We map ground, hazards and ice near the lunar south pole, and our own integration hall builds the vehicles for each campaign. We need an uncrewed lunar hopping drone: a rocket lander that sets itself down, then hops from site to site.

1. Four a year, all flown on one carrier.
2. Fuelled mass up to 280 kg. Standing, it fits a circle of 2.3 m and a height of 1.4 m.
3. One propellant load gives a velocity change of at least 1,500 m/s. Full thrust is at least twice the fully loaded lunar weight.
4. It steers about all three axes, under power and coasting.
5. It lands repeatedly on dust during one lunar day and stands on a 20 degree slope.
6. It carries ten cameras, a neutron spectrometer, a radiation spectrometer and a laser retroreflector, under 3 kg together. The cameras cover the ground below and the view to the horizon on four sides.
7. Launch loads are 7 g upright and 3 g sideways. The carrier holds it by four M10 release bolts with 22 mm shear spigots, 5 mm engaged. Their seats lie 90 degrees apart, 688 mm from the centre line and 1,025 mm above the ground, facing outward and 14.6 degrees up.
8. Electrical supply is 28 V with a 520 W peak. The carrier's pull-away plug comes from above and gives 28 V, 5 A. Sunlight alone must revive a flat, cold vehicle.
9. It works in vacuum with its frame down to -60 °C.
10. Thrust is electrically dead on the carrier, and one action by a technician makes it so on the ground. Without power, two closures stand between each propellant store and space.
11. Gloved technicians load fluids and reach the electronics while it stands.
12. We have machining, sheet metal, welding, printing and electronics benches, with outside suppliers for casting, forging, moulding, spinning, composites, coatings and space-rated equipment.

The designer's answer:

**What the flight asks for**

At 280 kg the lunar weight is 280 × 1.62 = 454 N, so I need 907 N of lift. I aim for 250 kg fuelled, which leaves room for growth.

I assume hydrazine at a specific impulse of 230 s. At the mass limit, 1,500 m/s takes 280 × (1 - e^(-1500/2256)) = 136 kg if all the thrust points the right way; I carry 137 kg. Two propellants at 300 s would need about 112 kg, but each engine would need two throttle valves, and there would be two feed systems to keep warm. For four vehicles I take the single liquid.

**Four small engines, because one will not fit**

Four fixed engines of 240 N, canted 10 degrees, lift 4 × 240 × cos 10° = 945 N. One engine of the same total thrust and expansion would need a bell twice as large: 472 mm wide and 311 mm deep. The deck's underside is only 318 mm above the ground, so with the small bells' ground clearance the bell itself would pierce the deck. The small bells clear the ground by 96 mm.

Unequal pulses steer. At the height of the centre of mass, one engine's lift acts about 288 mm from the centre line: 236 N × 0.288 m = 68 N m for pitch and roll. Each cant is also turned 18 degrees, left and right in turn, so each engine gives about 3.7 N m of yaw.

Two helium jet pods stand on opposite corners. Opposed 9 N jets give 2 × 9 × 0.615 = 11 N m of yaw. Parallel jets, 627 mm above the centre of mass, turn the drone about the diagonal through the pods. Nothing but the lift engines turns it about the other diagonal. A third and fourth pod would, but I left them out to save their valves and lines. One of them must go in after all, on a free corner: its two jets, one for each sense of turn, give 9 × 0.627 = 5.6 N m, and the first two pods cancel the yaw that comes with it. It also takes a share of the helium.

**Fuel round an open middle**

One spherical tank for 155 litres would be 667 mm inside. It would nearly fill the 715 mm between deck and top plate and leave no place on the centre line for a pressurant bottle. Four spheres of 420 mm leave the middle free for filter, latch valve and distributor, with the bottle above.

Each tank is two spun titanium domes, 1.9 mm thick. At 24 bar the wall bears 2.4 × 210 / (2 × 1.9) = 133 MPa, against a yield of 275. A rubber bladder keeps gas out of the outlet in free fall. The bottle's 15 × 380 = 5,700 bar-litres compare with 155 × 24 = 3,720 to expel the fuel; cooling and the jets use much of the difference.

Hydrazine must not freeze. The tanks stand on PEEK bushes, and every tank, block and line that holds fuel has a thermostat heater. Together with the throttles' and the pods' they draw 182 W.

**A frame that hangs, then stands**

In flight to the Moon the drone hangs from its top corners; afterwards it stands on its feet. A truss of welded 6061 tube serves both. A closed shell would hide the bay that technicians must reach.

The deck bears 14.4 kN at 7 g. If the eight upper braces alone carry it, each takes 14,400 / 8 / 0.785 = 2.3 kN, or 9 MPa in a 50.8 × 1.6 tube. Under that load the deck rails bear most, 59 MPa. Welded 6061 yields at about 105 MPa. At the mass limit each release spigot bears 4.8 kN on about 98 mm², as its socket is shallower at the sides of the round node: 49 MPa. With 3 g sideways and the off-centre mass, the worst bears 4.8 + 2.9 + 0.4 = 8.1 kN: 83 MPa. Four ribs stiffen the deck beside the tanks, and a ring of struts takes the tank tops' side load to the top plate.

The legs have no stroke. Sliding legs would put bearings in abrasive dust, and crush cores serve one landing. The price is a gentle touchdown: stopping from 1 m/s at 7 g needs 1² / (2 × 68.7) = 7 mm of give in the soil, but 2 m/s needs 29 mm.

**Heat on one side of a valve, rubber on the other**

Each engine passes 240 / (230 × 9.81) = 0.106 kg/s through a catalyst bed at about 800 °C. Stainless steel would nitride and creep there, so chamber, injector, plates, tap tube and bell are Inconel 625. A 10 mm neck, 36 mm long, separates the hot head from the cold flange that carries the valve. Nothing hot is threaded.

The solenoid valves are the only powered moving parts, and each closes by its spring:

- Throttle: 23 N of pressure and 6.5 N of spring, against 50 N from a hot coil at 24 V.
- Latch valve: 68 N and 12 N, against 100 N.
- Jet valve: about 17 N in all, against 22 N.

The poppets slide in their bores, so there are no motors, reducers or rolling bearings.

**Making four without moulds**

Braces are sawn with compound mitres; flat plates are laser-cut. Bosses, injectors and valve bodies are turned, and the port blocks milled. Domes, cradles, bells and jet cones are spun, which needs only a mandrel. Lines are bent on one radius per tube size. The pod shrouds are printed in PA12.

Welded frames move by millimetres. The deck is therefore drilled in a jig after welding, mating holes are marked from the parts themselves, and peeled shims fill the gaps.

I buy the bottle, regulator, filter, solenoid valves except the throttles, the throttles' coils, bladders, catalyst, heaters, solar strings, batteries, avionics and instruments.

**Power, wiring and the stop**

Eighteen solar strings of 14 W give 252 W. Two batteries hold 2 × 28.8 × 10.5 = 605 Wh. A 520 W peak draws 18.6 A at 28 V, through an arming plug rated at 20 A. On a lower battery the heaters and coils, which are most of that load, draw less; on a full one, more.

Pulling that plug cuts the batteries and all valve coils. Two separation switches in series keep the coils dead on the carrier. Six 7 mm trunks leave the housing through glands for five junctions, the top one carrying the gas valves and pods, and the umbilical. Short leads go on from there.

**Building it, and getting back in**

1. Weld the truss, drill the deck and lower the engines into their mounts.
2. Fit the feed stack, then the proved tanks, then the tie plate with the helium system. Leak-test.
3. Lift in the housing from below and add the heat shield. Only then weld on the bells.
4. Fit blankets, top plate, pods and solar panel, then the housing front.

The fuel valve is reached through a 110 mm hole in the heat shield, the gas valves through a 150 mm hatch. The housing front slides out under the braces. An engine or the heat shield comes out only after its bell seams are cut.

**Check against the brief**

1. Four a year: met by processes that need only mandrels, jigs and small dies.
2. Size: met, 2,054 mm over the soles and 1,248 mm high on hard ground. Mass: 250 kg budgeted; the sum of parts runs nearer 260 kg, still inside 280. To be weighed.
3. Velocity change: the cant costs 1.5 %, which leaves 1,760 m/s at 250 kg and 1,660 at 260: met. At 280 kg it would be about 1,490, just short, so growth must stop near 275. Thrust: met with all four engines full, 2.3 times weight at 250 kg and 2.1 at 280; holding the drone level, with its centre of mass 33 mm off the centre line, costs about an eighth of that. This leaves just under twice at 260 kg, so heavy units must move away from the housing's corner. Both rest on a hot-fire test, not least because the nozzle steps outward where the bell joins.
4. Steering: met under power. Missed while coasting, when one horizontal axis has no jet. The third pod's place has to be worked out: the gas manifold's eight side ports are all taken, one free corner has the hatch over the charging valves in the way of a gas line, and on the other the retroreflector stands where the pod's base would go. Its leads and its share of the helium have to be worked out too.
5. Slope: met at rest, atan(622 / 537) = 49 degrees before tipping. Repeated landing is to be tested and must stay under 1 m/s. The housing's skirt hangs 10 mm above the dust, or 16 mm on hard ground, so a small stone bends it. Nobody can replace it on the Moon, so its lower edge must be raised before release.
6. Payload: met, 2.3 kg. The four side cameras lean 35 degrees, so their 110 degree lenses see up to 35 + 55 = 90 degrees from straight down, which is the horizon on level ground only. On a 20 degree slope the downhill one stops 20 degrees short, so they must lean further. The lower braces cross part of their view; to be tested.
7. Launch: interface met; the stresses worked above pass, the truss at 3 g sideways has still to be worked out, and the whole is to be tested.
8. Supply: the 28 V, 5 A socket is met by rating. Peak: missed on full packs. Heaters 212, valves 200 and electronics 73 make 485 W at 28 V, but 33.6 V gives 412 × 1.44 + 73 = 666 W. The controller must shed the heaters under thrust, leaving 361 W, and warm the catalyst beds in pairs. The charge regulator heats cold packs directly from the panel; revival is to be tested.
9. Cold and vacuum: open. The helium regulator, manifold and pod valves have EPDM seals, good to about -50 °C, and no heaters. They need heaters or other seals; then all is to be tested.
10. Safety: electrical stop met. Two closures: met on the ways to engines and jets, where latch valve and throttle close the fuel in series, and pod valve and jet valve the gas. The fill and charging valves need caps that seal as the second closure. Missed at the helium bottle's burst disc and at the relief valve of the tanks' gas: each stands alone, so that it can let pressure out. Both vents must get a burst disc and a relief valve in series, which still open by pressure alone; their settings and flow have to be worked out with the regulator's supplier, and so has a way to notice gas that leaks in between and would keep the disc from bursting.
11. Access: provided for fluids and electronics; glove reach is to be tried.

The first engine's exhaust also grazes the skirt. A titanium shield stands between; how hot both get has to be worked out. A side force of a few newtons must be trimmed by the pulses.

I have not yet drawn the third pod, the doubled vents or the other changes named above into the model that follows. I will not release it for building until all are in.

design.py (build123d, millimetres) builds the pieces and their assembly, and ends with product, the parts list, where each made piece names the folder of its shop programs. Its other words: bodies: what moves as one, the first standing still; joins: how the copies of a body hold; joints: a tree, each at 0 in the pose drawn; stops: copies that meet at the end of a range; springs: their two ends; cables: drawn only; order: each copy with the way it comes from, and how far; show: about six seconds of the product at work; carries: the load of its use; yearly: how many are made in a year; spec: the ratings, loads, sizes and flows of such a product; drives: what moves each axis; balances: it walks, flies, swims or balances. Part 1 of 4:

FILE: design.py
"""Lunar hopping drone: welded truss, four lift engines, two jet pods, avionics housing and solar panel."""

import random
from itertools import pairwise
from math import atan, ceil, cos, degrees, hypot, radians, sin, sqrt, tan

from build123d import *


UP = (Align.CENTER, Align.CENTER, Align.MIN)
DOWN = (Align.CENTER, Align.CENTER, Align.MAX)
FLIP = Rot(180, 0, 0)
SIDES = [Rot(0, 0, 90 * k) for k in range(4)]
CORNERS = [Rot(0, 0, 90 * k - 45) for k in range(4)]  # x along a diagonal; the first carries the housing
UPRIGHT = Plane.YZ.location  # x across, y up, z outward
PITCH = {3: 0.5, 4: 0.7, 5: 0.8, 6: 1, 10: 1.5}
CLEAR = {3: 3.4, 4: 4.5, 5: 5.5, 6: 6.6}
VENT_D = 4  # lets the air out of each welded tube
LEAD_IN = 0.5
SINK_D = 11.4  # for ISO 10642 M5
DRILL_POINT = tan(radians(59))
CLINCH = {3: (4.2, 6.3, 1.5), 4: (5.4, 7.9, 2)}  # self-clinching nuts: hole, body, height
INSULATOR_D, INSULATOR_T = 9, 2  # PEEK washers keep the warmth in collector and batteries
SHIM_D, SHIM_T = 18, 3  # laminated, 6 thick and peeled to the gap, so a weldment may stray by 3 either way

# Ground, soles and feet
GROUND_R, GROUND_Z = 1150, 8
SOLE_D, SOLE_T = 210, 6.35  # sunk flush in the dust
SOLE_SCREWS = [(-16, 0), (10, 18), (10, -18)]
FOOT_AT, FOOT_H, FOOT_FLAT, FOOT_FLAT_TO, FOOT_BRACE_OFF, FOOT_BRACE_Z = 652, 88, 24, 78, -5, 37
FOOT_BORE_D, FOOT_BORE_FLOOR = 40, 28
HEEL_FROM, HEEL_TO, HEEL_TOP, HEEL_BRACE_AT, HEEL_BRACE_Z = 30, 104, 90, 68, 54

TOP_AT, TOP_Z = 465, 1020
POST_D, POST_L, RAIL_D, BRACE_D = 76.2, 841, 50.8, 44.45
TUBE_WALL = 1.6
SPIGOT_D, SPIGOT_H = POST_D - 2 * TUBE_WALL - 0.3, 5
NODE_H, NODE_DOME, NODE_TOP_D, NODE_FLAT, NODE_FLAT_FROM = 163, 13, 30, 27, 8
NODE_RAIL_Z, NODE_BRACE_Z = 122, 56
NODE_BORE_D, NODE_BORE_TOP, NODE_CORE_D, NODE_CORE_TOP = 48, 108, 20, 128
RELEASE_D, RELEASE_L, RELEASE_SOCKET_D, RELEASE_SOCKET = 10, 18, 22, 5  # for the carrier's M10 release bolt and shear spigot
SIDE_NODE_T = 6.35
OUTER_AT, INNER_AT, LOWER_Z, UPPER_AT, UPPER_Z = 678, 606, 298, 638, 354
LEAN = degrees(atan((FOOT_AT - TOP_AT) * sqrt(2) / (TOP_Z - GROUND_Z)))

# Deck, in a corner's frame
DECK_HALF, DECK_Z, DECK_T = 410, 331, 4.76
DECK_UNDER = DECK_Z - DECK_T
DECK_RAIL_W, DECK_RAIL_H, DECK_RAIL_WALL = 25.4, 44.45, 3.2
DECK_RAIL_AT = DECK_HALF - DECK_RAIL_W / 2
DECK_RAIL_L = 2 * DECK_RAIL_AT - SIDE_NODE_T * sqrt(2)
DECK_RIB_AT, DECK_RIB_T = 160, 9.53  # four ribs cross beside the tanks, so the deck stays level under them
DECK_WINDOW = [(62, 18), (262, 18), (262, 146), (190, 146)]
BAY_AT, JUNCTION_OFF, BAY_OFF, TIP_AT = 335, 115, 238, 440  # instruments look down 30 degrees and more clear of the bells
HAZARD_TILT = 35  # a hazard camera's lens leans outward: it sees from under the drone to the horizon
SHIELD_HALF, SHIELD_T, SHIELD_Z = 265, 0.61, 232  # 8 below the service valve and 30 below the collector
SHIELD_HOLE_D, COVER_W = 110, 172  # a gloved hand reaches the service valve; the cover goes on after fuelling
STANDOFF_D, STANDOFF_AT, STANDOFF_OFF = 9.525, 257, 172
STANDOFF_MIDDLE, STANDOFF_INNER = 245, 110  # on sixteen standoffs the shield rings at 34 Hz and gives 0.2 a g
STANDOFF_L = DECK_UNDER - SHIELD_Z

# Tanks and helium bottle
TANK_AT, TANK_Z, TANK_R, TANK_T, POLE_R = 312, 575, 210, 1.9, 38
POLE_IN = sqrt(TANK_R**2 - POLE_R**2)
POLE_OUT = POLE_IN + TANK_T
BOSS_D, BOSS_BORE_D, BOSS_FLANGE_D, BOSS_FLANGE_T, BOSS_PCD = 2 * POLE_R - 0.2, 56, 110, 10, 94
BUNG_T, STUB_HOLE_D, BUNG_STUB, BUNG_HUB_D, BUNG_H, BUNG_SOCKET = 7, 30, 22, 24, 22, 10
BUSH_D, BUSH_T, BUSH_HOLE_D, BUSH_SPIGOT = 14, 5, 9, 2  # PEEK on both faces of the deck: no metal leads from a tank into it
BUNG_Z = DECK_Z + BUSH_T
BOSS_Z = BUNG_Z + BUNG_T
BOSS_H = TANK_Z - POLE_OUT - BOSS_Z
BEAD_SEAT_D, BEAD_SEAT_H, LAND_D, LAND_H = 72, 4, 64, 2.4  # the boss's recess and the bung's land trap the bladder's bead
WEB_T, BEAD_W, BEAD_H = 2, 3, 4.6  # the bladder's flange: its web is squeezed by a fifth, its bead by an eighth
TANK_SEAL_D, TANK_SEAL_CORD, TANK_GROOVE_W, TANK_GROOVE_H = 77, 2.5, 3.3, 1.9  # second seal, outside the bead
CRADLE_FLAT_R, CRADLE_CORNER_R, CRADLE_ANGLE = 50, 4, 45  # spreads the tank's weight over its dome
PIPE_D, PIPE_WALL, PIPE_L, PIPE_HOLE_D, PIPE_PITCH = 15.875, 0.9, 315, 2, 20  # keeps the bladder off the outlet
FILL_Z, BLADDER_T = 123, 0.8
TIE_Z, TIE_T, TIE_HALF = 797, 4.76, 245
STEM_HOLE_D, STEM_SHIM_T, STEM_WASHER_T = 22, 2, 3  # a stem may stand 3 aside and 2 high or low; its nut holds by friction
GAS_BOSS_H, GAS_STEM_D, GAS_STEM_L = TIE_Z - STEM_SHIM_T - TANK_Z - POLE_OUT, 16, 26
GAS_HUB_D, GAS_HUB_RISE, GAS_DISH_D, GAS_DISH = 34, 4, 28, 2.4  # the gas boss tapers to the dome's wall at its butt weld
BOTTLE_R, BOTTLE_Z, BOTTLE_FLANGE_D, BOTTLE_FLANGE_T, BOTTLE_PCD, BOTTLE_NECK = 160, 793, 366, 8, 348, 166
BOTTLE_GROWTH = 1  # the bottle swells as it is filled: its screws slide in radial slots, which keep it centred
HEATER_TILT, HEATER_TURN, HEATER_SPAN = 39, 88, 15
SWAY_D, SWAY_WALL, SWAY_AT, SWAY_APART, SWAY_ROOT = 12.7, 1.6, 310, 12, (-11, 28)  # struts from tank tops to top plate
SWAY_FOOT, SWAY_BLOCK, SWAY_VENT_D = (50, 84, 6.35), (25.4, 48, 12.7), 2

# Feed system
FEED_D, FEED_WALL, GAS_D, GAS_WALL, BEND_R = 9.525, 0.9, 6.35, 0.9, 19.05
FEED_BORE, GAS_BORE, PORT_D, PORT_L, STACK_D, STACK_L = 7.5, 4.5, 10, 8, 14, 12  # DIN 3852, M10 x 1 and M14 x 1.5
DIP_H, DIP_AT, DIP_ANGLE = 24, 85, 30  # an outlet line dips, so its rising leg is long enough to give when the deck shrinks
PORT_TAP = (PORT_L + 2, 1, PORT_L + 4)  # thread's depth, pitch and drill's depth
STACK_PITCH, UNION_THREAD_D, UNION_L = 1.5, 12, 32  # a line is welded to a union's nipple; M12 x 1 on the wide tube
BLOCK_W, COLLECTOR_H, COLLECTOR_PORT_Z, COLLECTOR_SCREW_AT = 38.1, 62, 12, 13.5
DISTRIBUTOR_AF, DISTRIBUTOR_H, FILTER_D, FILTER_L, FILTER_NECK_D = 56, 40, 44, 116, 22
DAMPER_D, DAMPER_H = 56, 56  # its gas cushion takes the surge when the throttles shut
PRIMER_D, PRIMER_L, PRIMER_ORIFICE_D, PRIMER_PORT_Z = 22, 32, 0.6, 38  # fills the dry lines slowly, past the shut latch valve
PRIMER_LOW_AT, PRIMER_HIGH_AT, PRIMER_SLOT_W = 115, 92, 14  # the priming line's two bends, and its way through the deck
LATCH_D, LATCH_L, LATCH_SEAT, LATCH_SEAT_D, LATCH_POPPET_L, LATCH_STROKE = 48, 87, 63, 6, 30, 1.6
WRAP_T, WRAP_LATCH_H = 2, 55  # heater tape under foil, on every line and block that holds fuel
FILTER_Z = DECK_UNDER - INSULATOR_T
COLLECTOR_Z, LATCH_Z = FILTER_Z - COLLECTOR_H, FILTER_Z + FILTER_L
DISTRIBUTOR_Z = LATCH_Z + LATCH_L
REGULATOR_W, REGULATOR_H, REGULATOR_STUD_D, SHUT_OFF_D, SHUT_OFF_L = 60, 36, 12, 26, 30
MANIFOLD_AF, MANIFOLD_H, MANIFOLD_PORT_Z, POD_VALVE_D, POD_VALVE_L = 56, 26, 16, 22, 48
MANIFOLD_Z = BOTTLE_Z + BOTTLE_NECK + REGULATOR_H

ENGINE_AT, ENGINE_Z, CANT = 335, 279, 10
TWIST = 18  # the cant is turned to left and right in turn, which leans each engine 3 degrees across: unequal pulses steer yaw
BELL_T, BELL_HOLE_D, BELL_FLAT_R, BELL_ARCS = 0.76, 50, 27, [(4, 32), (170, 34), (320, 15)]  # radius, turn
NOZZLE_D, NOZZLE_H, BELL_SEAT_T = 44, 20, 1.5  # the chamber ends in a thin seat, which backs the bell's flat and its weld
PILOT_D, PILOT_H = BELL_HOLE_D - 0.2, BELL_T + LEAD_IN  # centres the bell; its proud edge melts into the seam
CHAMBER_D, CHAMBER_H, BED_D, BED_Z = 58, 95, 54, 40
THROAT_D, THROAT_Z, THROAT_L, EXIT_D = 18, 18, 4, 36
BED_PLATE_T, BED_HOLE_D, BED_HOLE_PITCH, BED_RINGS = 4.76, 2.5, 3.75, 6  # open to 2.4 times the throat
SPRAY_D, SPRAY_T, SPRAY_HOLE_D, SPRAY_PCD, PLENUM_D, PLENUM_H = 28, 1.21, 1, 20, 22, 0.8  # 0.7 ml from seat to bed
HEAD_T, INJECTOR_SPIGOT, NECK_D, NECK_TOP = 6, 4, 10, 42  # the neck parts the hot head from the cold flange
FLANGE_D, FLANGE_T, FLANGE_PCD = 100, 6, 88
COLLAR_TOP = NECK_TOP + FLANGE_T
VALVE_THREAD_D, SEAT_Z, SEAT_D, SEAT_LAND_D, SEAT_LAND_H = 18, 58, 3, 3.5, 0.6  # M18 x 1
TAP_AT, TAP_D, TAP_WALL, TAP_BEND_R, TAP_LOOP = 24, 2, 0.5, 6, 38  # a thin tube loops from the hot head to the sensor
TAP_SOCKET_D, TAP_HOLE_D = 2.1, 6  # the tube is welded into head and sensor, and passes the flange without touching
TAP_SLIT_W, SLIT_TURN = 3.5, 45  # the head's lagging slides on across the tube
TAP_SENSOR_AT, TAP_SENSOR_AF, TAP_SENSOR_L, TAP_STUB = FLANGE_PCD / 2, 10, 16, 4  # the sensor stands on the cold flange
TAP_END = COLLAR_TOP + TAP_SENSOR_L
JACKET_D, JACKET_FROM = 69.6, 36  # lagging round bed and head; it also steadies the chamber in the mount
MOUNT_BORE, MOUNT_WAIST_D, MOUNT_RIM, MOUNT_WAIST_L, MOUNT_HOLE_D, MOUNT_LEAD_D = 70, 75, 10, 52, 73, 6
MOUNT_LEAD_Z = 50  # the bed heater's lead slides this far down a slot as the engine is lowered
MOUNT_H = CHAMBER_H + NECK_TOP - (DECK_Z - ENGINE_Z) / cos(radians(CANT))
MOUNT_AT = ENGINE_AT - (DECK_Z - ENGINE_Z) * tan(radians(CANT))
BED_L = CHAMBER_H - INJECTOR_SPIGOT - BED_Z - BED_PLATE_T

# Throttle valve, pulsed between shut and open
VALVE_AF, VALVE_HEX_H, VALVE_TUBE_D, VALVE_H, VALVE_THREAD_TOP = 28.575, 20, 20, 82, 68
POPPET_D, POPPET_L, POPPET_NOSE_D, POPPET_NOSE_L, POPPET_WAY_D, POPPET_CROSS_Z, STROKE = 16, 24, 8.6, 9, 5, 6, 0.8
INSERT_D, INSERT_T, INSERT_GRIP, INSERT_VENT_D = 7, 2, 0.08, 1  # the poppet's soft seat; flat, so it needs no centring
LIP_BORE, LIP_T = 5.6, SEAT_LAND_H - 0.1  # swaged over the insert; it meets the injector when the land has sunk in by 0.1
COIL_D, COIL_H = 42, 36
WAIST_D, WAIST_L = 17.6, 5  # the tube saturates here, so the coil's flux crosses the gap over the poppet
SPRING_D, SPRING_WIRE, SPRING_L, SPRING_FREE, SPRING_COILS = 7.6, 0.8, 14, 18, 7
SEAL_D, SEAL_CORD, SEAL_GROOVE_D, SEAL_GROOVE_H = 19, 1.5, 22.2, 1.15
POPPET_TOP = SEAT_Z - COLLAR_TOP + POPPET_L
WAIST_Z = POPPET_TOP + STROKE - WAIST_L

# Top plate and what stands on it
TOP_HALF, TOP_CORNER, TOP_T, RIVET_NUT_HEAD = 478, 600, 1.52, 1
TOP_SCREWS, POD_SCREWS, RIVET_HOLE_D = (100, 290, 370), (290, 370), 6
RISER_AT, SLOT_W, SLOT_TO = 465, 24, 572
SKY_AT, SKY_OFF, SHELL_L = 225, 70, 22
SWITCH_AT, SWITCH_APART = 390, 60  # the separation switches stand beside a rail's screw, where the plate gives least
REFLECTOR_AT = (-340, -450)
SMALL_HOLES, LARGE_HOLES, SOCKET_D = [(-14, -14), (14, 14)], [(x, y) for x in (-22, 22) for y in (-22, 22)], 12
HATCH_AT, HATCH_D, HATCH_PCD = 120, 150, 168  # a gloved hand reaches the charging valves between two gas lines
JUNCTION_W, JUNCTION_H, CAMERA_W, CAMERA_H = 60, 22, 40, 32
TOP_JUNCTION_AT, TOP_TRUNK_AT = 140, 130  # the junction hangs beside the helium valves, so the plate may flex over them

# Jet pod, from the underside of its hub
POD_AT, POD_Z = 615, 1148
HUB_HALF, HUB_FRONT, HUB_BACK, HUB_TAIL, HUB_H, JET_Z = 22, 18, 53, 11, 32, 24
OPERATOR_AT, OPERATOR_D, OPERATOR_L, OPERATOR_THREAD_D = 8.5, 16, 36, 12  # M12 x 1
CAVITY_H, GALLERY_Z, ORIFICE_D, JET_STROKE = 16, 11.5, 2.4, 0.6
STEM_D, STEM_L, JET_THROAT_D, JET_EXIT_D = 19.05, 40, 2, 11
CONE_T, CONE_HOLE_D, CONE_FLAT_R, CONE_CORNER_R, CONE_ANGLE, CONE_SLANT = 0.76, 11.5, 7.5, 2, 12.5, 110
LEG_D, LEG_WALL, LEG_SPREAD, LEGS = 12.7, 1.6, 75, [((-28, 13), 115), ((-28, -13), -115), ((-43, 0), 180)]
BASE_T, BASE_OUTLINE, BASE_WINDOW = 3.04, [(-15, 69), (-82, 138), (-98, 124), (-135, 22)], (-68, 52, 28)
SHROUD_NECK_R, SHROUD_R, SHROUD_WAIST, SHROUD_H = 20, 38, 33, 60
SHROUD_WALL, SHROUD_LEADS, TAB_W, TAB_T, TAB_SCREW_Z = 2, 12, 9, 2.5, 6
POD_HEATER_FROM, POD_HEATER_TO, POD_HEATER_T = -35, -12, 1.5  # over the hub's top and flanks, it keeps the seals soft
BALL_D, BALL_Z, BALL_NECK_D, MAST_D, MAST_H, MAST_THREAD_L = 60, 72, 18, 12, 6, 24

# Housing, seen from outside: x across, y up from the floor, z outward from its back
HOUSING_AT, TRAY_H, TRAY_FLOOR, TRAY_WALL, TRAY_HALF, TRAY_BOTTOM = 453, 50, 3, 4, 250, 292
EAVES, RIDGE, RIDGE_HALF, HOUSING_R, CUTTER_R = 640, 840, 50, 20, 8.5
FRONT_HALF, FRONT_BOTTOM, FRONT_T, DISC_D, DISC_Y = 255, 18, 2.28, 160, 640
SEAM_Y, SEAM = 311, 0.5  # the front above the seam comes off; the skirt below it folds at 3 kN and is replaced
FRONT_SCREWS = [(s * x, y) for s in (1, -1) for x, y in ((244, 327), (244, 400), (244, 580), (146, 735))] + [(0, 832)]
SKIRT_SCREWS = [(s * x, 298) for s in (1, -1) for x in (60, 150)]
PLUME_T, PLUME_EDGE = 0.76, [(253, 20), (253, 110), (130, 250)]  # takes the first engine's exhaust behind the skirt
PLUME_WINDOW = [(126, 41), (96, 88)]  # narrower than the skirt's, whose sides it shades
SILL_L, SILL_Y, SILL_LEG, SILL_REACH, SILL_R = 272, 41, 16, 14, 2  # turns what passes the window out over skirt and A-frame
LUG_OFF, LUG_Y, LUG_D, STRUT_D, STAY_SCREW_Z = 195, 300, 25.4, 19.05, 25
FRAME_T, FRAME_EDGE = 4.76, [(192, FRONT_BOTTOM), (108, 140), (50, 280), (6, 500)]
FRAME_WINDOWS = [[(142, 38), (108, 88)], [(84, 124), (52, 202)], [(33, 248), (9, 335)]]
FRAME_SCREWS = [(s * x, y) for s in (1, -1) for x, y in ((165, 30), (100, 107), (50, 226))] + [(0, 400)]
DISC_PCD, DISC_T = 176, 6
PLUG_D, PLUG_HOLE_D, PLUG_Y, PLUG_OUT, GLAND_H = 16, 16.5, 345, 12, 21  # M16 sockets and cable glands
TRUNKS = {"carrier": -155, "engine 1": -115, "engine 4": -70, "engine 3": 95, "engine 2": 125, "top": 155}
WALL_PLUG_Y, WALL_PLUG_Z, BOLT_HEAD_HOLE_D = 354, 32, 12
SADDLES = [  # where the trunks are tied to the deck: x, y and turn in the housing corner's frame
    *[(x, TRUNKS["engine 2"], 0) for x in (395, 288, 147)], (JUNCTION_OFF, 283, 90),
    *[(x, TRUNKS["engine 3"], 0) for x in (395, 288, 110, 0, -110, -283)],
    *[(x, TRUNKS["engine 4"], 0) for x in (395, 280, 70, -70)], (-JUNCTION_OFF, -125, 90), (-JUNCTION_OFF, -283, 90),
]
TOP_SADDLES = [
    *[(x, SKY_OFF, 0) for x in (370, 280, 190)], *[(x, -SKY_OFF, 0) for x in (370, 280)], (TOP_TRUNK_AT, -60, 90),
]
SADDLE_H, TRUNK_D, POWER_D, UNIT_D, LEAD_D = PLUG_Y - DECK_Z, 7, 5, 3.5, 2.5  # thin-walled cores, AWG 18 to 24
BOARD_W, BOARD_L, BOARD_T, BOARD_R, BOARD_X, BOARD_Y, BOARD_EDGE, SPACER_H = 140, 100, 1.6, 3, 80, 440, 5, 5
MATED_H = 17.6  # an upright Micro-Fit header with its plug
BOARD_HOLES = [(x * (BOARD_W / 2 - BOARD_EDGE), y * (BOARD_L / 2 - BOARD_EDGE)) for x in (-1, 1) for y in (-1, 1)] + [(0, 0)]
VALVE_PLUGS = {
    "engine 1": (-45, -40), "engine 4": (-15, -40), "engine 3": (15, -40), "engine 2": (45, -40), "power": (-45, 40), "computer": (0, 40),
    "top": (44, 40), "command": (-58, -8),
}
POWER_PLUGS = {
    "arm": (-46, -40), "carrier": (-18, -40), "battery 1": (-50, 40), "battery 2": (-28, 40), "computer": (0, 40), "night": (15, 40),
    "charge": (34, 40), "radio": (52, 40), "valves": (52, 8), "command": (61, -8),
}
AVIONICS = {  # size, places
    "Battery": ((74, 235, 42), [(-195, 500), (195, 500)]),
    "Computer": ((130, 80, 18), [(-85, 580)]),
    "Radio": ((100, 80, 18), [(90, 580)]),
    "Inertial unit": ((48, 44, 18), [(-115, 682)]),
    "Charge regulator": ((80, 56, 24), [(100, 682)]),
    "Night unit": ((110, 60, 30), [(0, 775)]),
}
EAR_L, EAR_T = 14, 3  # each box is screwed down from the front by its end flanges

# Solar panel: x across, y up, z toward the Sun
PANEL_AT, PANEL_W, PANEL_H, PANEL_Z, PAN_D = 760, 1130, 730, 675, 14
PAN_T, PAN_R = 0.46, 1  # pan and back skin on a honeycomb core: it rings at 65 Hz, and its lower edge gives 0.1 a g
FILM_T, FILM_EDGE = 0.1, 5  # insulates strings and bus strips from the pan
BANDS, BAND_PITCH, BAND_W, BAND_L, CELL_T, BUS_W = 18, 39.5, 34.5, 1104, 0.5, 5
CELLS, CELL_GAP = 27, 1
RIB_W, RIB_H, RIB_WALL, RIB_L, RIB_HOLE_Z = 25.4, 19.05, 2.4, 1080, 11.5
RIB_SLOT_L, STUD_WASHER_T = 13, 1.6  # the slots take up the welded studs' spacing, the bond to the pan their height
TOP_STRUT_OFF, LOW_STRUT_Z, STUD_D, STUD_L = 335, 560, 6, 11
TERMINAL_AT, BUS_HOLE_Y, BUS_HOLE_D = (-160, -275), -275, 4

# Blankets
RECESS_AT, RECESS_TOP, RECESS_NOTCH, RECESS_NOTCH_Z = 436, 885, 0.6, 368  # the notch lets the trunks through; its width is a share
BLANKET_T, CRINKLE, CREASES = 1.1, 12, 14

# Frames that follow from the sizes
FOOT_FRAME = CORNERS[0] * Pos(FOOT_AT * sqrt(2), 0, GROUND_Z)
SOLE_TO_POST = Rot(0, -LEAN, 0) * Rot(0, 0, 135)  # x and y then point at the two neighbouring corners
POST_FRAME = FOOT_FRAME * SOLE_TO_POST
HEEL_FRAME = POST_FRAME * Rot(0, 0, 45)
NODE_FRAME = POST_FRAME * Pos(0, 0, FOOT_H + POST_L)
ENGINE = Pos(ENGINE_AT, 0, ENGINE_Z) * Rot(0, -CANT, 0)
INJECTOR = ENGINE * Pos(0, 0, CHAMBER_H)
VALVE = INJECTOR * Pos(0, 0, COLLAR_TOP)
MOUNT_BASE = Pos(0, 0, -MOUNT_H) * Rot(0, CANT, 0)
HOUSING = CORNERS[0] * Pos(HOUSING_AT, 0, 0) * UPRIGHT
PANEL = Pos(PANEL_AT, 0, PANEL_Z) * UPRIGHT
PODS = [corner * Pos(POD_AT, 0, POD_Z) for corner in CORNERS[::2]]


def point(place, x=0, y=0, z=0):
    return (place * Pos(x, y, z)).position


def way(place, x=0, y=0, z=1):
    return point(place, x, y, z) - place.position


def ring(pcd, count, start=0):
    return [(pcd / 2 * cos(a), pcd / 2 * sin(a)) for a in (radians(start + 360 * k / count) for k in range(count))]


def both_sides(half):
    """A closed outline, symmetric about y, from its right half."""
    return half + [(-x, y) for x, y in reversed(half)]


def mirrored(v):
    return Vector(-v.X, v.Y, v.Z)


class Span:
    """A tube between two flat faces: its place, its length and the mitre and bevel of each end."""

    def __init__(self, start, start_face, end, end_face):
        along = (end - start).normalized()
        plane = Plane(start, x_dir=along, z_dir=Vector(0, 0, 1) - along * along.Z)
        self.start, self.end, self.place, self.length = start, end, plane.location, (end - start).length
        self.cuts = [
            [degrees(atan(-face.dot(axis) / face.dot(along))) for axis in (plane.y_dir, plane.z_dir)]
            for face in (start_face, end_face)
        ]


def brace(at, z, end, face):
    """The right and the left brace from the side node on -y."""
    start, normal = Vector(SIDE_NODE_T / 2, -at, z), Vector(1, 0, 0)
    return Span(start, normal, end, face), Span(mirrored(start), normal, mirrored(end), mirrored(face))


FLAT = way(POST_FRAME, 0, 1, 0)
OUTER = brace(OUTER_AT, LOWER_Z, point(POST_FRAME, FOOT_BRACE_OFF, FOOT_FLAT, FOOT_BRACE_Z), FLAT)
INNER = brace(INNER_AT, LOWER_Z, point(HEEL_FRAME, HEEL_BRACE_AT, SIDE_NODE_T / 2, HEEL_BRACE_Z), way(HEEL_FRAME, 0, 1, 0))
UPPER = brace(UPPER_AT, UPPER_Z, point(NODE_FRAME, 0, NODE_FLAT, NODE_BRACE_Z), FLAT)
RAIL_END = point(NODE_FRAME, 0, NODE_FLAT, NODE_RAIL_Z)
RAIL = Span(mirrored(RAIL_END), mirrored(FLAT), RAIL_END, FLAT)
RAIL_AT, TOP_UNDER = -RAIL_END.Y, RAIL_END.Z + RAIL_D / 2 + RIVET_NUT_HEAD
TOP_FACE = TOP_UNDER + TOP_T
BLANKET_ROWS = [  # z, half width on the diagonal, half width on the axes
    (DECK_Z, 404, 520), (TANK_Z, 520, 530), (860, 574, 460), (990, 580, 426), (TOP_UNDER, 580, 426),
]
LEG_DROP = POD_Z - TOP_FACE - BASE_T
LEG = Span(Vector(0, 0, 0), Vector(0, 0, 1), Vector(LEG_SPREAD, 0, -LEG_DROP), Vector(0, 0, 1))
LEG_FEET = [(x + LEG_SPREAD * cos(radians(a)), y + LEG_SPREAD * sin(radians(a))) for (x, y), a in LEGS]

SWAY_Z = TIE_Z + TIE_T + SWAY_FOOT[2]
SWAYS = [
    Span(
        point(SIDES[k], TANK_AT + SWAY_ROOT[0], s * SWAY_ROOT[1], SWAY_Z), Vector(0, 0, 1),
        point(CORNERS[0], SWAY_AT, -s * SWAY_APART, TOP_UNDER - SHIM_T - SWAY_BLOCK[2]), Vector(0, 0, 1),
    )
    for k, s in ((0, -1), (3, 1))
]

# The lower panel struts stand on the upper braces of the +x side.
BRACE_WAY = way(SIDES[1], *(UPPER[0].end - UPPER[0].start).normalized())
BRACE_FOOT = point(SIDES[1], *UPPER[0].start)
LOW_ROOT = BRACE_FOOT + BRACE_WAY * ((LOW_STRUT_Z - BRACE_FOOT.Z) / BRACE_WAY.Z)
LOW_COPE, LOW_ROLL = degrees(atan(-BRACE_WAY.X / sqrt(1 - BRACE_WAY.X**2))), degrees(atan(BRACE_WAY.Y / BRACE_WAY.Z))
RIB_AT = PANEL_AT - PAN_D - RIB_W
TOP_STRUT_L, LOW_STRUT_L = RIB_AT - RAIL_AT, RIB_AT - LOW_ROOT.X
STAY_Z = RIDGE + SHIM_T + STRUT_D / 2
STAY_ROOT = FOOT_AT * sqrt(2) - (STAY_Z - GROUND_Z) * tan(radians(LEAN))
STAY_SCREW = STAY_ROOT - HOUSING_AT - STAY_SCREW_Z
STAY_L, LUG_L = STAY_SCREW + STRUT_D / 2, HOUSING_AT - SHIM_T - DECK_HALF

# Each engine is twisted about the upright through its line's knee, so mounts and lines stay alike.
OUTLET_Z, FEED_Z, GAS_Z = COLLECTOR_Z + COLLECTOR_PORT_Z, DISTRIBUTOR_Z + DISTRIBUTOR_H / 2, MANIFOLD_Z + MANIFOLD_PORT_Z
KNEE_AT, HANDS = ENGINE_AT - (FEED_Z - ENGINE_Z) * tan(radians(CANT)), (1, -1, 1, -1)
TWISTS = [Pos(KNEE_AT, 0) * Rot(0, 0, hand * TWIST) * Pos(-KNEE_AT, 0) for hand in HANDS]
STATIONS = [corner * twist for corner, twist in zip(CORNERS, TWISTS)]
INLET = point(TWISTS[0] * VALVE, z=VALVE_H)
LINE_ROLL, LINE_DROP = degrees(atan(INLET.Y / (FEED_Z - INLET.Z))), hypot(INLET.Y, FEED_Z - INLET.Z)

# Centre lines of the feed and gas tubes, as (distance from the centre line, height)
OUTLET_FROM, FEED_FROM, GAS_FROM = (across / 2 + UNION_L for across in (BLOCK_W, DISTRIBUTOR_AF, MANIFOLD_AF))
DIP_TO, DIP_Z = DIP_AT + DIP_H / tan(radians(DIP_ANGLE)), OUTLET_Z - DIP_H
PRIMER_FROM, PRIMER_Z = OUTLET_FROM + PRIMER_L, COLLECTOR_Z + PRIMER_PORT_Z
LINES = {
    "Outlet line": (
        FEED_D, FEED_WALL, [(OUTLET_FROM, OUTLET_Z), (DIP_AT, OUTLET_Z), (DIP_TO, DIP_Z), (TANK_AT, DIP_Z), (TANK_AT, BUNG_Z - BUNG_STUB)],
    ),
    "Engine line": (FEED_D, FEED_WALL, [(FEED_FROM, FEED_Z), (KNEE_AT, FEED_Z), (INLET.X, FEED_Z - LINE_DROP)]),
    "Priming line": (
        GAS_D, GAS_WALL, [(PRIMER_FROM, PRIMER_Z), (PRIMER_LOW_AT, PRIMER_Z), (PRIMER_HIGH_AT, FEED_Z), (FEED_FROM, FEED_Z)],
    ),
    "Gas line": (GAS_D, GAS_WALL, [(GAS_FROM, GAS_Z), (TANK_AT, GAS_Z), (TANK_AT, TIE_Z - STEM_SHIM_T + GAS_STEM_L + GAS_D)]),
    "Pod line": (
        FEED_D, FEED_WALL,
        [(GAS_FROM + POD_VALVE_L, GAS_Z), (RISER_AT, GAS_Z), (RISER_AT, POD_Z + GALLERY_Z), (POD_AT - HUB_BACK - UNION_L, POD_Z + GALLERY_Z)],
    ),
}
TAP_TUBE = (
    TAP_D, TAP_WALL,
    [(TAP_AT, -INJECTOR_SPIGOT), (TAP_AT, TAP_END + TAP_LOOP), (TAP_SENSOR_AT, TAP_END + TAP_LOOP), (TAP_SENSOR_AT, TAP_END)], TAP_BEND_R,
)

# Hole patterns that two pieces share
FOOT_SCREWS = [SOLE_TO_POST.inverse() * Pos(*at) * FLIP for at in SOLE_SCREWS]
FLATS = [Plane.YZ.location, Plane(z_dir=(0, 1, 0), origin=(0, 0, 0)).location]
FOOT_FLATS = {0: FOOT_FLAT, 45: HEEL_FROM, 90: FOOT_FLAT}  # turn about the post's axis, distance from it
FOOT_VENTS = [Pos(0, 0, FOOT_BRACE_Z) * turn * Pos(0, 0, FOOT_FLAT) for turn in FLATS]
BRACE_VENT = Pos(INNER[0].length / 2, 0, -BRACE_D / 2) * FLIP
NODE_VENTS = [Pos(0, 0, z) * turn * Pos(0, 0, NODE_FLAT) for z in (NODE_RAIL_Z, NODE_BRACE_Z) for turn in FLATS]
RELEASE_SEAT = Rot(0, 0, 225) * Pos(POST_D / 2 - RELEASE_SOCKET, 0, NODE_RAIL_Z) * UPRIGHT  # on the outer face, in line with the rails
RAIL_HOLES = [Pos(RAIL.length / 2 + s * x, 0, RAIL_D / 2) for x in TOP_SCREWS for s in (1, -1)]
BOSS_SCREWS, FLANGE_SCREWS, BOTTLE_SCREWS = ring(BOSS_PCD, 6), ring(FLANGE_PCD, 4, 45), ring(BOTTLE_PCD, 8, 22.5)
BUNG_SCREWS, MOUNT_SCREWS = ring(BOSS_PCD, 6, 30), [(x - 1, y) for x, y in ring(FLANGE_PCD, 4)]
MOUNT_SLOT = Pos(0, -FLANGE_D / 2) * Rot(90, 0, 0)
BED_HOLES = [(0, 0)] + [at for k in range(1, BED_RINGS + 1) for at in ring(2 * k * BED_HOLE_PITCH, 6 * k)]
SPRAY_HOLES = ring(SPRAY_PCD, 8)
PIPE_HOLES = [Pos(PIPE_D / 2, 0, z) * UPRIGHT for z in range(BUNG_SOCKET + 4, PIPE_L - 5, PIPE_PITCH)]
SWAY_VENT = Pos(SWAYS[0].length / 2, 0, -SWAY_D / 2) * FLIP
SWAY_TOPS = [corner * Pos(SWAY_AT, 0) for corner in CORNERS]
HATCH, HATCH_SCREWS = CORNERS[1] * Pos(HATCH_AT, 0), ring(HATCH_PCD, 4, 45)
COLLECTOR_SCREWS = ring(2 * sqrt(2) * COLLECTOR_SCREW_AT, 4, 45)
COVER_SCREWS = [corner * Pos(STANDOFF_INNER, 0) for corner in CORNERS]
RIM_SCREWS = [corner * Pos(*at) for corner in CORNERS for at in ((STANDOFF_AT, STANDOFF_OFF), (STANDOFF_MIDDLE, 0), (STANDOFF_AT, -STANDOFF_OFF))]
STANDOFFS = RIM_SCREWS + COVER_SCREWS
TANKS = [side * Pos(TANK_AT, 0) for side in SIDES]
MOUNTS = [station * Pos(MOUNT_AT, 0) for station in STATIONS]
JUNCTIONS = [corner * Pos(BAY_AT, -JUNCTION_OFF) for corner in CORNERS]
TOP_JUNCTION = [CORNERS[3] * Pos(TOP_JUNCTION_AT, 0)]
BAYS = [corner * Pos(BAY_AT, s * BAY_OFF) for corner in CORNERS for s in (1, -1)]
NEUTRON, ALTIMETER, DOWN_CAMERAS = BAYS[2:3], BAYS[5:6], BAYS[:2] + BAYS[3:5] + BAYS[6:]
HAZARD_CAMERAS = [side * Pos(TIP_AT, 0) for side in SIDES]
UMBILICAL = [CORNERS[0] * Pos(SKY_AT, -SKY_OFF)]
SWITCHES = [Pos(s * SWITCH_APART / 2 - TOP_SCREWS[0], -SWITCH_AT) for s in (-1, 1)]
SKY = [CORNERS[2] * Pos(SKY_AT, SKY_OFF), CORNERS[3] * Pos(SKY_AT, 0)]
RIVET_NUTS = [side * Pos(s * x, -RAIL_AT) for side in SIDES for x in TOP_SCREWS for s in (1, -1)]
BASE_HOLES = [((RAIL_AT + x) / sqrt(2) - POD_AT, s * (RAIL_AT - x) / sqrt(2)) for x in POD_SCREWS for s in (1, -1)]
BOARDS = [Pos(s * BOARD_X, BOARD_Y) for s in (-1, 1)]
WALL_PLUGS = [Pos(s * TRAY_HALF, WALL_PLUG_Y, WALL_PLUG_Z) * Rot(0, 90 * s, 0) for s in (1, -1)]  # solar inlet, arming socket
STAY_SEAT = Pos(0, RIDGE, STAY_SCREW_Z) * Rot(-90, 0, 0)
RIB_HOLES = [Pos(s * y, RIB_W / 2, RIB_HOLE_Z) * Rot(-90, 0, 0) for y in (TOP_STRUT_OFF, LOW_ROOT.Y) for s in (1, -1)]


def spread(places, pattern):
    return [place * Pos(*at) for place in places for at in pattern]


def case_holes(name):
    (width, length, _), _ = AVIONICS[name]
    return [(x * (width / 2 - 8), y * (length + EAR_L) / 2) for x in (-1, 1) for y in (-1, 1)]


DECK_HOLES = {
    BUSH_HOLE_D: spread(TANKS, BOSS_SCREWS),
    CLEAR[5]: spread(MOUNTS, MOUNT_SCREWS),
    CLEAR[4]: STANDOFFS + spread([Pos()], COLLECTOR_SCREWS) + spread(JUNCTIONS + NEUTRON + ALTIMETER, LARGE_HOLES)
    + spread(DOWN_CAMERAS + HAZARD_CAMERAS, SMALL_HOLES),
}
AVIONICS_SCREWS = {name: spread([Pos(*at) for at in places], case_holes(name)) for name, (_, places) in AVIONICS.items()}

# Half sections of the turned pieces, as (radius, height), from the lower end up
FOOT_SECTION = [
    (POST_D / 2, -11), (POST_D / 2, FOOT_H), (SPIGOT_D / 2, FOOT_H), (SPIGOT_D / 2, FOOT_H + SPIGOT_H - 1),
    (SPIGOT_D / 2 - 1, FOOT_H + SPIGOT_H),
]
NODE_SECTION = [
    (SPIGOT_D / 2 - 1, -SPIGOT_H), (SPIGOT_D / 2, 1 - SPIGOT_H), (SPIGOT_D / 2, 0), (POST_D / 2, 0),
    (POST_D / 2, NODE_H - NODE_DOME),
]
STUD_SECTION = [
    (STUD_D / 2 - 0.8, -STUD_L), (STUD_D / 2, 0.8 - STUD_L), (STUD_D / 2, -2), (STUD_D / 2 - 0.7, -2), (STUD_D / 2 - 0.7, 0),
    (STRUT_D / 2, 0),
]
OUTLET_OUTSIDE = [
    (BOSS_FLANGE_D / 2, 0), (BOSS_FLANGE_D / 2, BOSS_FLANGE_T), (BOSS_D / 2, BOSS_FLANGE_T), (BOSS_D / 2, BOSS_H + TANK_T),
]
OUTLET_INSIDE = [
    (BEAD_SEAT_D / 2, 0), (BEAD_SEAT_D / 2, BEAD_SEAT_H), (BOSS_BORE_D / 2 + 1, BEAD_SEAT_H), (BOSS_BORE_D / 2, BEAD_SEAT_H + 1),
    (BOSS_BORE_D / 2, BOSS_H + TANK_T - 1.5), (BOSS_BORE_D / 2 + 1.5, BOSS_H + TANK_T),
]
BUNG_OUTSIDE = [
    (FEED_D / 2, -BUNG_STUB), (FEED_D / 2, -3), (FEED_D / 2 + 3, 0),
    (BOSS_FLANGE_D / 2, 0), (BOSS_FLANGE_D / 2, BUNG_T), (LAND_D / 2, BUNG_T),
    (LAND_D / 2, BUNG_T + LAND_H - LEAD_IN), (LAND_D / 2 - LEAD_IN, BUNG_T + LAND_H), (BUNG_HUB_D / 2, BUNG_T + LAND_H),
    (BUNG_HUB_D / 2, BUNG_H - 2), (BUNG_HUB_D / 2 - 2, BUNG_H),
]
BUNG_INSIDE = [
    (FEED_BORE / 2, -BUNG_STUB), (FEED_BORE / 2, BUNG_H - BUNG_SOCKET), (ceil(PIPE_D) / 2, BUNG_H - BUNG_SOCKET),
    (ceil(PIPE_D) / 2, BUNG_H),
]
CAP_SPIGOT = [(PIPE_D / 2 - PIPE_WALL - 0.15, -3), (PIPE_D / 2 - PIPE_WALL - 0.15, 0), (PIPE_D / 2, 0), (PIPE_D / 2, 3)]
GAS_BOSS_OUTSIDE = [
    (GAS_DISH_D / 2, GAS_DISH - TANK_T), (BOSS_D / 2, -TANK_T), (BOSS_D / 2, 0), (GAS_HUB_D / 2 + 3, GAS_HUB_RISE),
    (GAS_HUB_D / 2, GAS_HUB_RISE + 3), (GAS_HUB_D / 2, GAS_BOSS_H),
    (GAS_STEM_D / 2 - 1.1, GAS_BOSS_H), (GAS_STEM_D / 2 - 1.1, GAS_BOSS_H + 2.5), (GAS_STEM_D / 2, GAS_BOSS_H + 2.5),
    (GAS_STEM_D / 2, GAS_BOSS_H + GAS_STEM_L - 1.2), (GAS_STEM_D / 2 - 1.2, GAS_BOSS_H + GAS_STEM_L),
    (GAS_D / 2, GAS_BOSS_H + GAS_STEM_L), (GAS_D / 2, GAS_BOSS_H + GAS_STEM_L + GAS_D),
]
CHAMBER_OUTSIDE = [
    (PILOT_D / 2 - LEAD_IN, -PILOT_H), (PILOT_D / 2, -BELL_T), (PILOT_D / 2, 0), (BELL_FLAT_R, 0), (BELL_FLAT_R, BELL_SEAT_T),
    (NOZZLE_D / 2, BELL_SEAT_T), (NOZZLE_D / 2, NOZZLE_H), (CHAMBER_D / 2, BED_Z - 4), (CHAMBER_D / 2, CHAMBER_H),
]
CHAMBER_INSIDE = [
    (EXIT_D / 2, -PILOT_H), (THROAT_D / 2, THROAT_Z), (THROAT_D / 2, THROAT_Z + THROAT_L), (BED_D / 2 - 3, BED_Z), (BED_D / 2, BED_Z),
    (BED_D / 2, CHAMBER_H - LEAD_IN), (BED_D / 2 + LEAD_IN, CHAMBER_H),
]

INJECTOR_OUTSIDE = [
    (BED_D / 2 - 0.55, -INJECTOR_SPIGOT), (BED_D / 2 - 0.05, LEAD_IN - INJECTOR_SPIGOT), (BED_D / 2 - 0.05, 0), (CHAMBER_D / 2, 0),
    (CHAMBER_D / 2, HEAD_T), (NECK_D / 2, HEAD_T), (NECK_D / 2, NECK_TOP), (FLANGE_D / 2, NECK_TOP), (FLANGE_D / 2, COLLAR_TOP),
    (VALVE_THREAD_D / 2 - 0.8, COLLAR_TOP), (VALVE_THREAD_D / 2 - 0.8, COLLAR_TOP + 2), (VALVE_THREAD_D / 2, COLLAR_TOP + 2),
    (VALVE_THREAD_D / 2, SEAT_Z - SEAT_LAND_H - 0.8), (VALVE_THREAD_D / 2 - 0.8, SEAT_Z - SEAT_LAND_H),
    (SEAT_LAND_D / 2 + SEAT_LAND_H, SEAT_Z - SEAT_LAND_H), (SEAT_LAND_D / 2, SEAT_Z),
]
PLENUM_TOP = SPRAY_T + PLENUM_H - INJECTOR_SPIGOT
INJECTOR_INSIDE = [
    (SPRAY_D / 2, -INJECTOR_SPIGOT), (SPRAY_D / 2, SPRAY_T - INJECTOR_SPIGOT), (PLENUM_D / 2, SPRAY_T - INJECTOR_SPIGOT),
    (PLENUM_D / 2, PLENUM_TOP), (SEAT_D / 2, PLENUM_TOP), (SEAT_D / 2, SEAT_Z),
]
VALVE_OUTSIDE = [
    (VALVE_TUBE_D / 2, VALVE_HEX_H), (VALVE_TUBE_D / 2, WAIST_Z), (WAIST_D / 2, WAIST_Z), (WAIST_D / 2, WAIST_Z + WAIST_L),
    (VALVE_TUBE_D / 2, WAIST_Z + WAIST_L), (VALVE_TUBE_D / 2, VALVE_THREAD_TOP - 1.2), (VALVE_TUBE_D / 2 - 1.2, VALVE_THREAD_TOP),
    (FEED_D / 2, VALVE_THREAD_TOP), (FEED_D / 2, VALVE_H),
]
VALVE_INSIDE = [
    (SEAL_GROOVE_D / 2, 0), (SEAL_GROOVE_D / 2, SEAL_GROOVE_H), (VALVE_THREAD_D / 2, SEAL_GROOVE_H), (VALVE_THREAD_D / 2, 13),
    (VALVE_THREAD_D / 2 - 0.5, 13), (VALVE_THREAD_D / 2 - 0.5, 17), (POPPET_D / 2, 17), (POPPET_D / 2, POPPET_TOP + STROKE),
    (SPRING_D / 2 + 0.2, POPPET_TOP + STROKE), (SPRING_D / 2 + 0.2, POPPET_TOP + SPRING_L),
    (POPPET_WAY_D / 2, POPPET_TOP + SPRING_L), (POPPET_WAY_D / 2, VALVE_H),
]
POPPET_OUTSIDE = [
    (POPPET_NOSE_D / 2, 0), (POPPET_NOSE_D / 2, POPPET_NOSE_L), (POPPET_D / 2 - 0.53, POPPET_NOSE_L),
    (POPPET_D / 2 - 0.03, POPPET_NOSE_L + LEAD_IN), (POPPET_D / 2 - 0.03, POPPET_L - 0.3), (POPPET_D / 2 - 0.33, POPPET_L),
]
STEM_OUTSIDE = [
    (PORT_D / 2 - 0.8, -PORT_L), (PORT_D / 2, 0.8 - PORT_L), (PORT_D / 2, -2), (PORT_D / 2 - 0.8, -2), (PORT_D / 2 - 0.8, 0),
    (STEM_D / 2 - 0.5, 0), (STEM_D / 2 - 0.5, 6), (STEM_D / 2 - 2.5, 10), (STEM_D / 2 - 2.5, STEM_L - 8),
    (STEM_D / 2 - 1.5, STEM_L),
]
STEM_INSIDE = [
    (GAS_BORE / 2, -PORT_L), (GAS_BORE / 2, STEM_L - 14),
    (JET_THROAT_D / 2, STEM_L - 14 + (GAS_BORE - JET_THROAT_D) / 2 / DRILL_POINT),
    (JET_THROAT_D / 2, STEM_L - (JET_EXIT_D - JET_THROAT_D) / 2 / tan(radians(30))),
    (JET_EXIT_D / 2, STEM_L),
]


def half_section(outside, inside=None):
    """The sketch that a turned piece is revolved from; solid unless it has an inside."""
    inside = inside or [(0, outside[0][1]), (0, outside[-1][1])]
    with BuildSketch(Plane.XZ) as section:
        with BuildLine():
            Polyline(outside + inside[::-1], close=True)
        make_face()
    return section.sketch


def spun_section(inside, thickness):
    """The wall of a spun piece, laid outside the mandrel's line."""
    with BuildSketch(Plane.XZ) as section:
        with BuildLine():
            add(inside.offset_2d(thickness, side=Side.RIGHT, closed=True))
        make_face()
    return section.sketch


def tapped(d, depth, pitch=None, drilled=None):
    """A blind thread at the current locations, with its tap drill running on."""
    pitch = pitch or PITCH[d]
    Cylinder(d / 2, depth, align=DOWN, mode=Mode.SUBTRACT)
    Cylinder((d - pitch) / 2, drilled or depth + 3 * pitch, align=DOWN, mode=Mode.SUBTRACT)


def drilled(d, depth, pointed=False):
    Cylinder(d / 2, depth, align=DOWN, mode=Mode.SUBTRACT)
    if pointed:
        with Locations((0, 0, -depth)):
            Cone(0, d / 2, d / 2 / DRILL_POINT, align=DOWN, mode=Mode.SUBTRACT)


# ---------------------------------------------------------------- truss and deck


def mitred_tube(d, wall, span):
    with BuildPart() as tube:
        with BuildSketch(Plane.YZ.offset(-2 * d)):
            Circle(d / 2)
            Circle(d / 2 - wall, mode=Mode.SUBTRACT)
        extrude(amount=span.length + 4 * d)
        for x, (mitre, bevel), keep in zip((0, span.length), span.cuts, (Keep.TOP, Keep.BOTTOM)):
            split(bisect_by=Plane((x, 0, 0), z_dir=(1, -tan(radians(mitre)), -tan(radians(bevel)))), keep=keep)
    return tube.part


def make_post():
    with BuildPart() as post:
        Cylinder(POST_D / 2, POST_L, align=UP)
        Cylinder(POST_D / 2 - TUBE_WALL, POST_L, align=UP, mode=Mode.SUBTRACT)
    return post.part


def make_top_rail():
    with BuildPart() as rail:
        add(mitred_tube(RAIL_D, TUBE_WALL, RAIL))
        with Locations(RAIL_HOLES):
            drilled(RIVET_HOLE_D, RAIL_D / 4)
    return rail.part


def make_upper_brace_right():
    return mitred_tube(RAIL_D, TUBE_WALL, UPPER[0])


def make_upper_brace_left():
    return mirror(make_upper_brace_right(), Plane.XZ)


def make_outer_brace_right():
    return mitred_tube(BRACE_D, TUBE_WALL, OUTER[0])


def make_outer_brace_left():
    return mirror(make_outer_brace_right(), Plane.XZ)


def make_inner_brace_right():
    with BuildPart() as tube:
        add(mitred_tube(BRACE_D, TUBE_WALL, INNER[0]))
        with Locations(BRACE_VENT):
            drilled(VENT_D, BRACE_D / 4)
    return tube.part


def make_inner_brace_left():
    return mirror(make_inner_brace_right(), Plane.XZ)


def make_foot():
    with BuildPart() as foot:
        revolve(half_section(FOOT_SECTION))
        with Locations((0, 0, FOOT_H + SPIGOT_H)):
            drilled(FOOT_BORE_D, FOOT_H + SPIGOT_H - FOOT_BORE_FLOOR)
        for turn, distance in FOOT_FLATS.items():
            with Locations(Rot(0, 0, turn) * Pos(distance, 0, FOOT_FLAT_TO)):
                Box(POST_D, POST_D, 2 * FOOT_H, align=(Align.MIN, Align.CENTER, Align.MAX), mode=Mode.SUBTRACT)
        split(bisect_by=Plane(SOLE_TO_POST.inverse()), keep=Keep.TOP)
        with Locations(FOOT_VENTS):
            drilled(VENT_D, FOOT_FLAT / 2)
        with Locations(FOOT_SCREWS):
            tapped(5, 12)
    return foot.part


def make_heel():
    """The plate behind a foot on which its two inner braces meet: x inward, y along the post."""
    slope, cap = tan(radians(LEAN)), POST_D / 2 + 2
    with BuildPart() as plate:
        with BuildSketch() as outline:
            Polygon(
                (HEEL_FROM, HEEL_FROM * slope), (HEEL_TO, HEEL_TO * slope), (HEEL_TO, HEEL_TOP), (HEEL_BRACE_AT, HEEL_TOP),
                (cap, FOOT_FLAT_TO - 2), (HEEL_FROM, FOOT_FLAT_TO - 2), align=None,
            )
            fillet(outline.vertices().group_by(Axis.Y)[-1], 16)
        extrude(amount=SIDE_NODE_T)
    return plate.part


def make_sole():
    with BuildPart() as sole:
        Cylinder(SOLE_D / 2, SOLE_T, align=DOWN)
        with Locations([Pos(*at, -SOLE_T) * FLIP for at in SOLE_SCREWS]):
            CounterSinkHole(CLEAR[5] / 2, SINK_D / 2, counter_sink_angle=90)
    return sole.part


def node_dome():
    with BuildLine() as dome:
        TangentArc((NODE_TOP_D / 2, NODE_H), NODE_SECTION[-1], tangent=(1, 0))
    return dome.line


def make_top_node():
    with BuildPart() as node:
        with BuildSketch(Plane.XZ):
            with BuildLine():
                Polyline((NODE_TOP_D / 2, NODE_H), (0, NODE_H), (0, -SPIGOT_H), *NODE_SECTION)
                add(node_dome())
            make_face()
        revolve()
        with Locations((0, 0, NODE_BORE_TOP)):
            drilled(NODE_BORE_D, NODE_H)
        with Locations((0, 0, NODE_CORE_TOP)):
            drilled(NODE_CORE_D, NODE_H)
        with Locations(RELEASE_SEAT):
            Cylinder(RELEASE_SOCKET_D / 2, 2 * RELEASE_SOCKET, align=UP, mode=Mode.SUBTRACT)
            tapped(RELEASE_D, RELEASE_L, drilled=POST_D / 2 - RELEASE_SOCKET)
        with Locations((0, 0, NODE_FLAT_FROM)), PolarLocations(NODE_FLAT, 2, angular_range=180):
            Box(POST_D, POST_D, NODE_H, align=(Align.MIN, Align.CENTER, Align.MIN), mode=Mode.SUBTRACT)
        with Locations(NODE_VENTS):
            drilled(VENT_D, NODE_FLAT)
    return node.part


def make_side_node():
    """The plate on which six braces and two deck rails meet: x outward, y up."""
    outer, bottom, top = OUTER_AT + BRACE_D / 2 + 4, LOWER_Z - 28, UPPER_Z + 50
    inner, step = (DECK_HALF - DECK_RAIL_W) * sqrt(2) - 8, DECK_HALF * sqrt(2) + 2
    with BuildPart() as plate:
        with BuildSketch() as outline:
            Polygon(
                (inner, bottom), (outer, bottom), (outer, LOWER_Z + 16), (UPPER_AT + 16, top), (UPPER_AT - 34, top), (step, DECK_UNDER),
                (inner, DECK_UNDER), align=None,
            )
            fillet([v for v in outline.vertices() if v.X > step + 1], 18)
        extrude(amount=SIDE_NODE_T)
    return plate.part


def make_deck_rail():
    with BuildPart() as rail:
        with BuildSketch(Plane.YZ):
            Rectangle(DECK_RAIL_W, DECK_RAIL_H)
            Rectangle(DECK_RAIL_W - 2 * DECK_RAIL_WALL, DECK_RAIL_H - 2 * DECK_RAIL_WALL, mode=Mode.SUBTRACT)
        extrude(amount=DECK_HALF, both=True)
        for s in (1, -1):
            split(bisect_by=Plane((s * DECK_RAIL_L / 2, 0, 0), z_dir=(s, 1, 0)), keep=Keep.BOTTOM)
        with Locations((0, 0, -DECK_RAIL_H / 4)):
            drilled(VENT_D, DECK_RAIL_H)
    return rail.part


def deck_rib(slot_y):
    """From rail to rail, halved where the other two cross it: x along, y up."""
    with BuildPart() as rib:
        with BuildSketch():
            Rectangle(2 * (DECK_HALF - DECK_RAIL_W), DECK_RAIL_H)
            with Locations((DECK_RIB_AT, slot_y), (-DECK_RIB_AT, slot_y)):
                Rectangle(DECK_RIB_T + 0.4, DECK_RAIL_H, mode=Mode.SUBTRACT)
        extrude(amount=DECK_RIB_T)
    return rib.part


def make_upper_deck_rib():
    return deck_rib(-DECK_RAIL_H / 2)


def make_lower_deck_rib():
    return deck_rib(DECK_RAIL_H / 2)


def make_deck():
    with BuildPart() as deck:
        with BuildSketch():
            RectangleRounded(2 * DECK_HALF, 2 * DECK_HALF, 10, rotation=45)
            Circle(FILTER_NECK_D / 2 + 1, mode=Mode.SUBTRACT)
            with Locations(TANKS):
                Circle(STUB_HOLE_D / 2, mode=Mode.SUBTRACT)
            with Locations(SIDES[1]):
                SlotCenterPoint(((PRIMER_FROM + PRIMER_LOW_AT) / 2, 0), (PRIMER_LOW_AT, 0), PRIMER_SLOT_W, mode=Mode.SUBTRACT)
            with Locations(spread(MOUNTS, [(DECK_T / 2 * tan(radians(CANT)), 0)])):
                Circle(MOUNT_HOLE_D / 2, mode=Mode.SUBTRACT)
            with Locations(BAYS + HAZARD_CAMERAS):
                Circle(SOCKET_D / 2, mode=Mode.SUBTRACT)
            with BuildSketch(mode=Mode.PRIVATE) as window:
                Polygon(*DECK_WINDOW, align=None)
                fillet(window.vertices(), 12)
                mirror(about=Plane.XZ)
            with Locations(CORNERS):
                add(window.sketch, mode=Mode.SUBTRACT)
        extrude(amount=DECK_T)
        for d, places in DECK_HOLES.items():
            with Locations(places):
                Hole(d / 2)
    return deck.part


def panel_strut(length, cope):
    """From its stud's shoulder up to the axis of the tube that it is welded to."""
    with BuildPart() as strut:
        revolve(half_section(STUD_SECTION + [(STRUT_D / 2, length - RAIL_D / 4)]))
        with Locations(Pos(0, 0, length) * Rot(90 - cope, 0, 0)):
            Hole(RAIL_D / 2, RAIL_D)
    return strut.part


def make_top_strut():
    return panel_strut(TOP_STRUT_L, 0)


def make_lower_strut():
    return panel_strut(LOW_STRUT_L, LOW_COPE)


def make_housing_stay():
    """Square bar from the post's axis inward, along x."""
    with BuildPart() as stay:
        Box(STAY_L, STRUT_D, STRUT_D, align=(Align.MIN, Align.CENTER, Align.CENTER))
        with Locations(Rot(0, LEAN, 0)):
            Hole(POST_D / 2, POST_D)
        with Locations((STAY_SCREW, 0)):
            Hole(CLEAR[5] / 2)
    return stay.part


def make_housing_lug():
    with BuildPart() as lug:
        Cylinder(LUG_D / 2, LUG_L, align=DOWN)
        tapped(6, 16)
    return lug.part


def make_standoff():
    with BuildPart() as standoff:
        Cylinder(STANDOFF_D / 2, STANDOFF_L, align=UP)
        with Locations(FLIP, Pos(0, 0, STANDOFF_L)):
            tapped(4, 10)
    return standoff.part


def make_heat_shield():
    with BuildPart() as shield:
        with BuildSketch():
            RectangleRounded(2 * SHIELD_HALF, 2 * SHIELD_HALF, 30, rotation=45)
            Circle(SHIELD_HOLE_D / 2, mode=Mode.SUBTRACT)
            with Locations(STANDOFFS):
                Circle(CLEAR[4] / 2, mode=Mode.SUBTRACT)
        extrude(amount=SHIELD_T)
    return shield.part


def make_fill_cover():
    """Shuts the shield's hole under the service valve, on the screws of the four inner standoffs."""
    with BuildPart() as cover:
        with BuildSketch():
            RectangleRounded(COVER_W, COVER_W, 8)
            with Locations(COVER_SCREWS):
                Circle(CLEAR[4] / 2, mode=Mode.SUBTRACT)
        extrude(amount=SHIELD_T)
    return cover.part
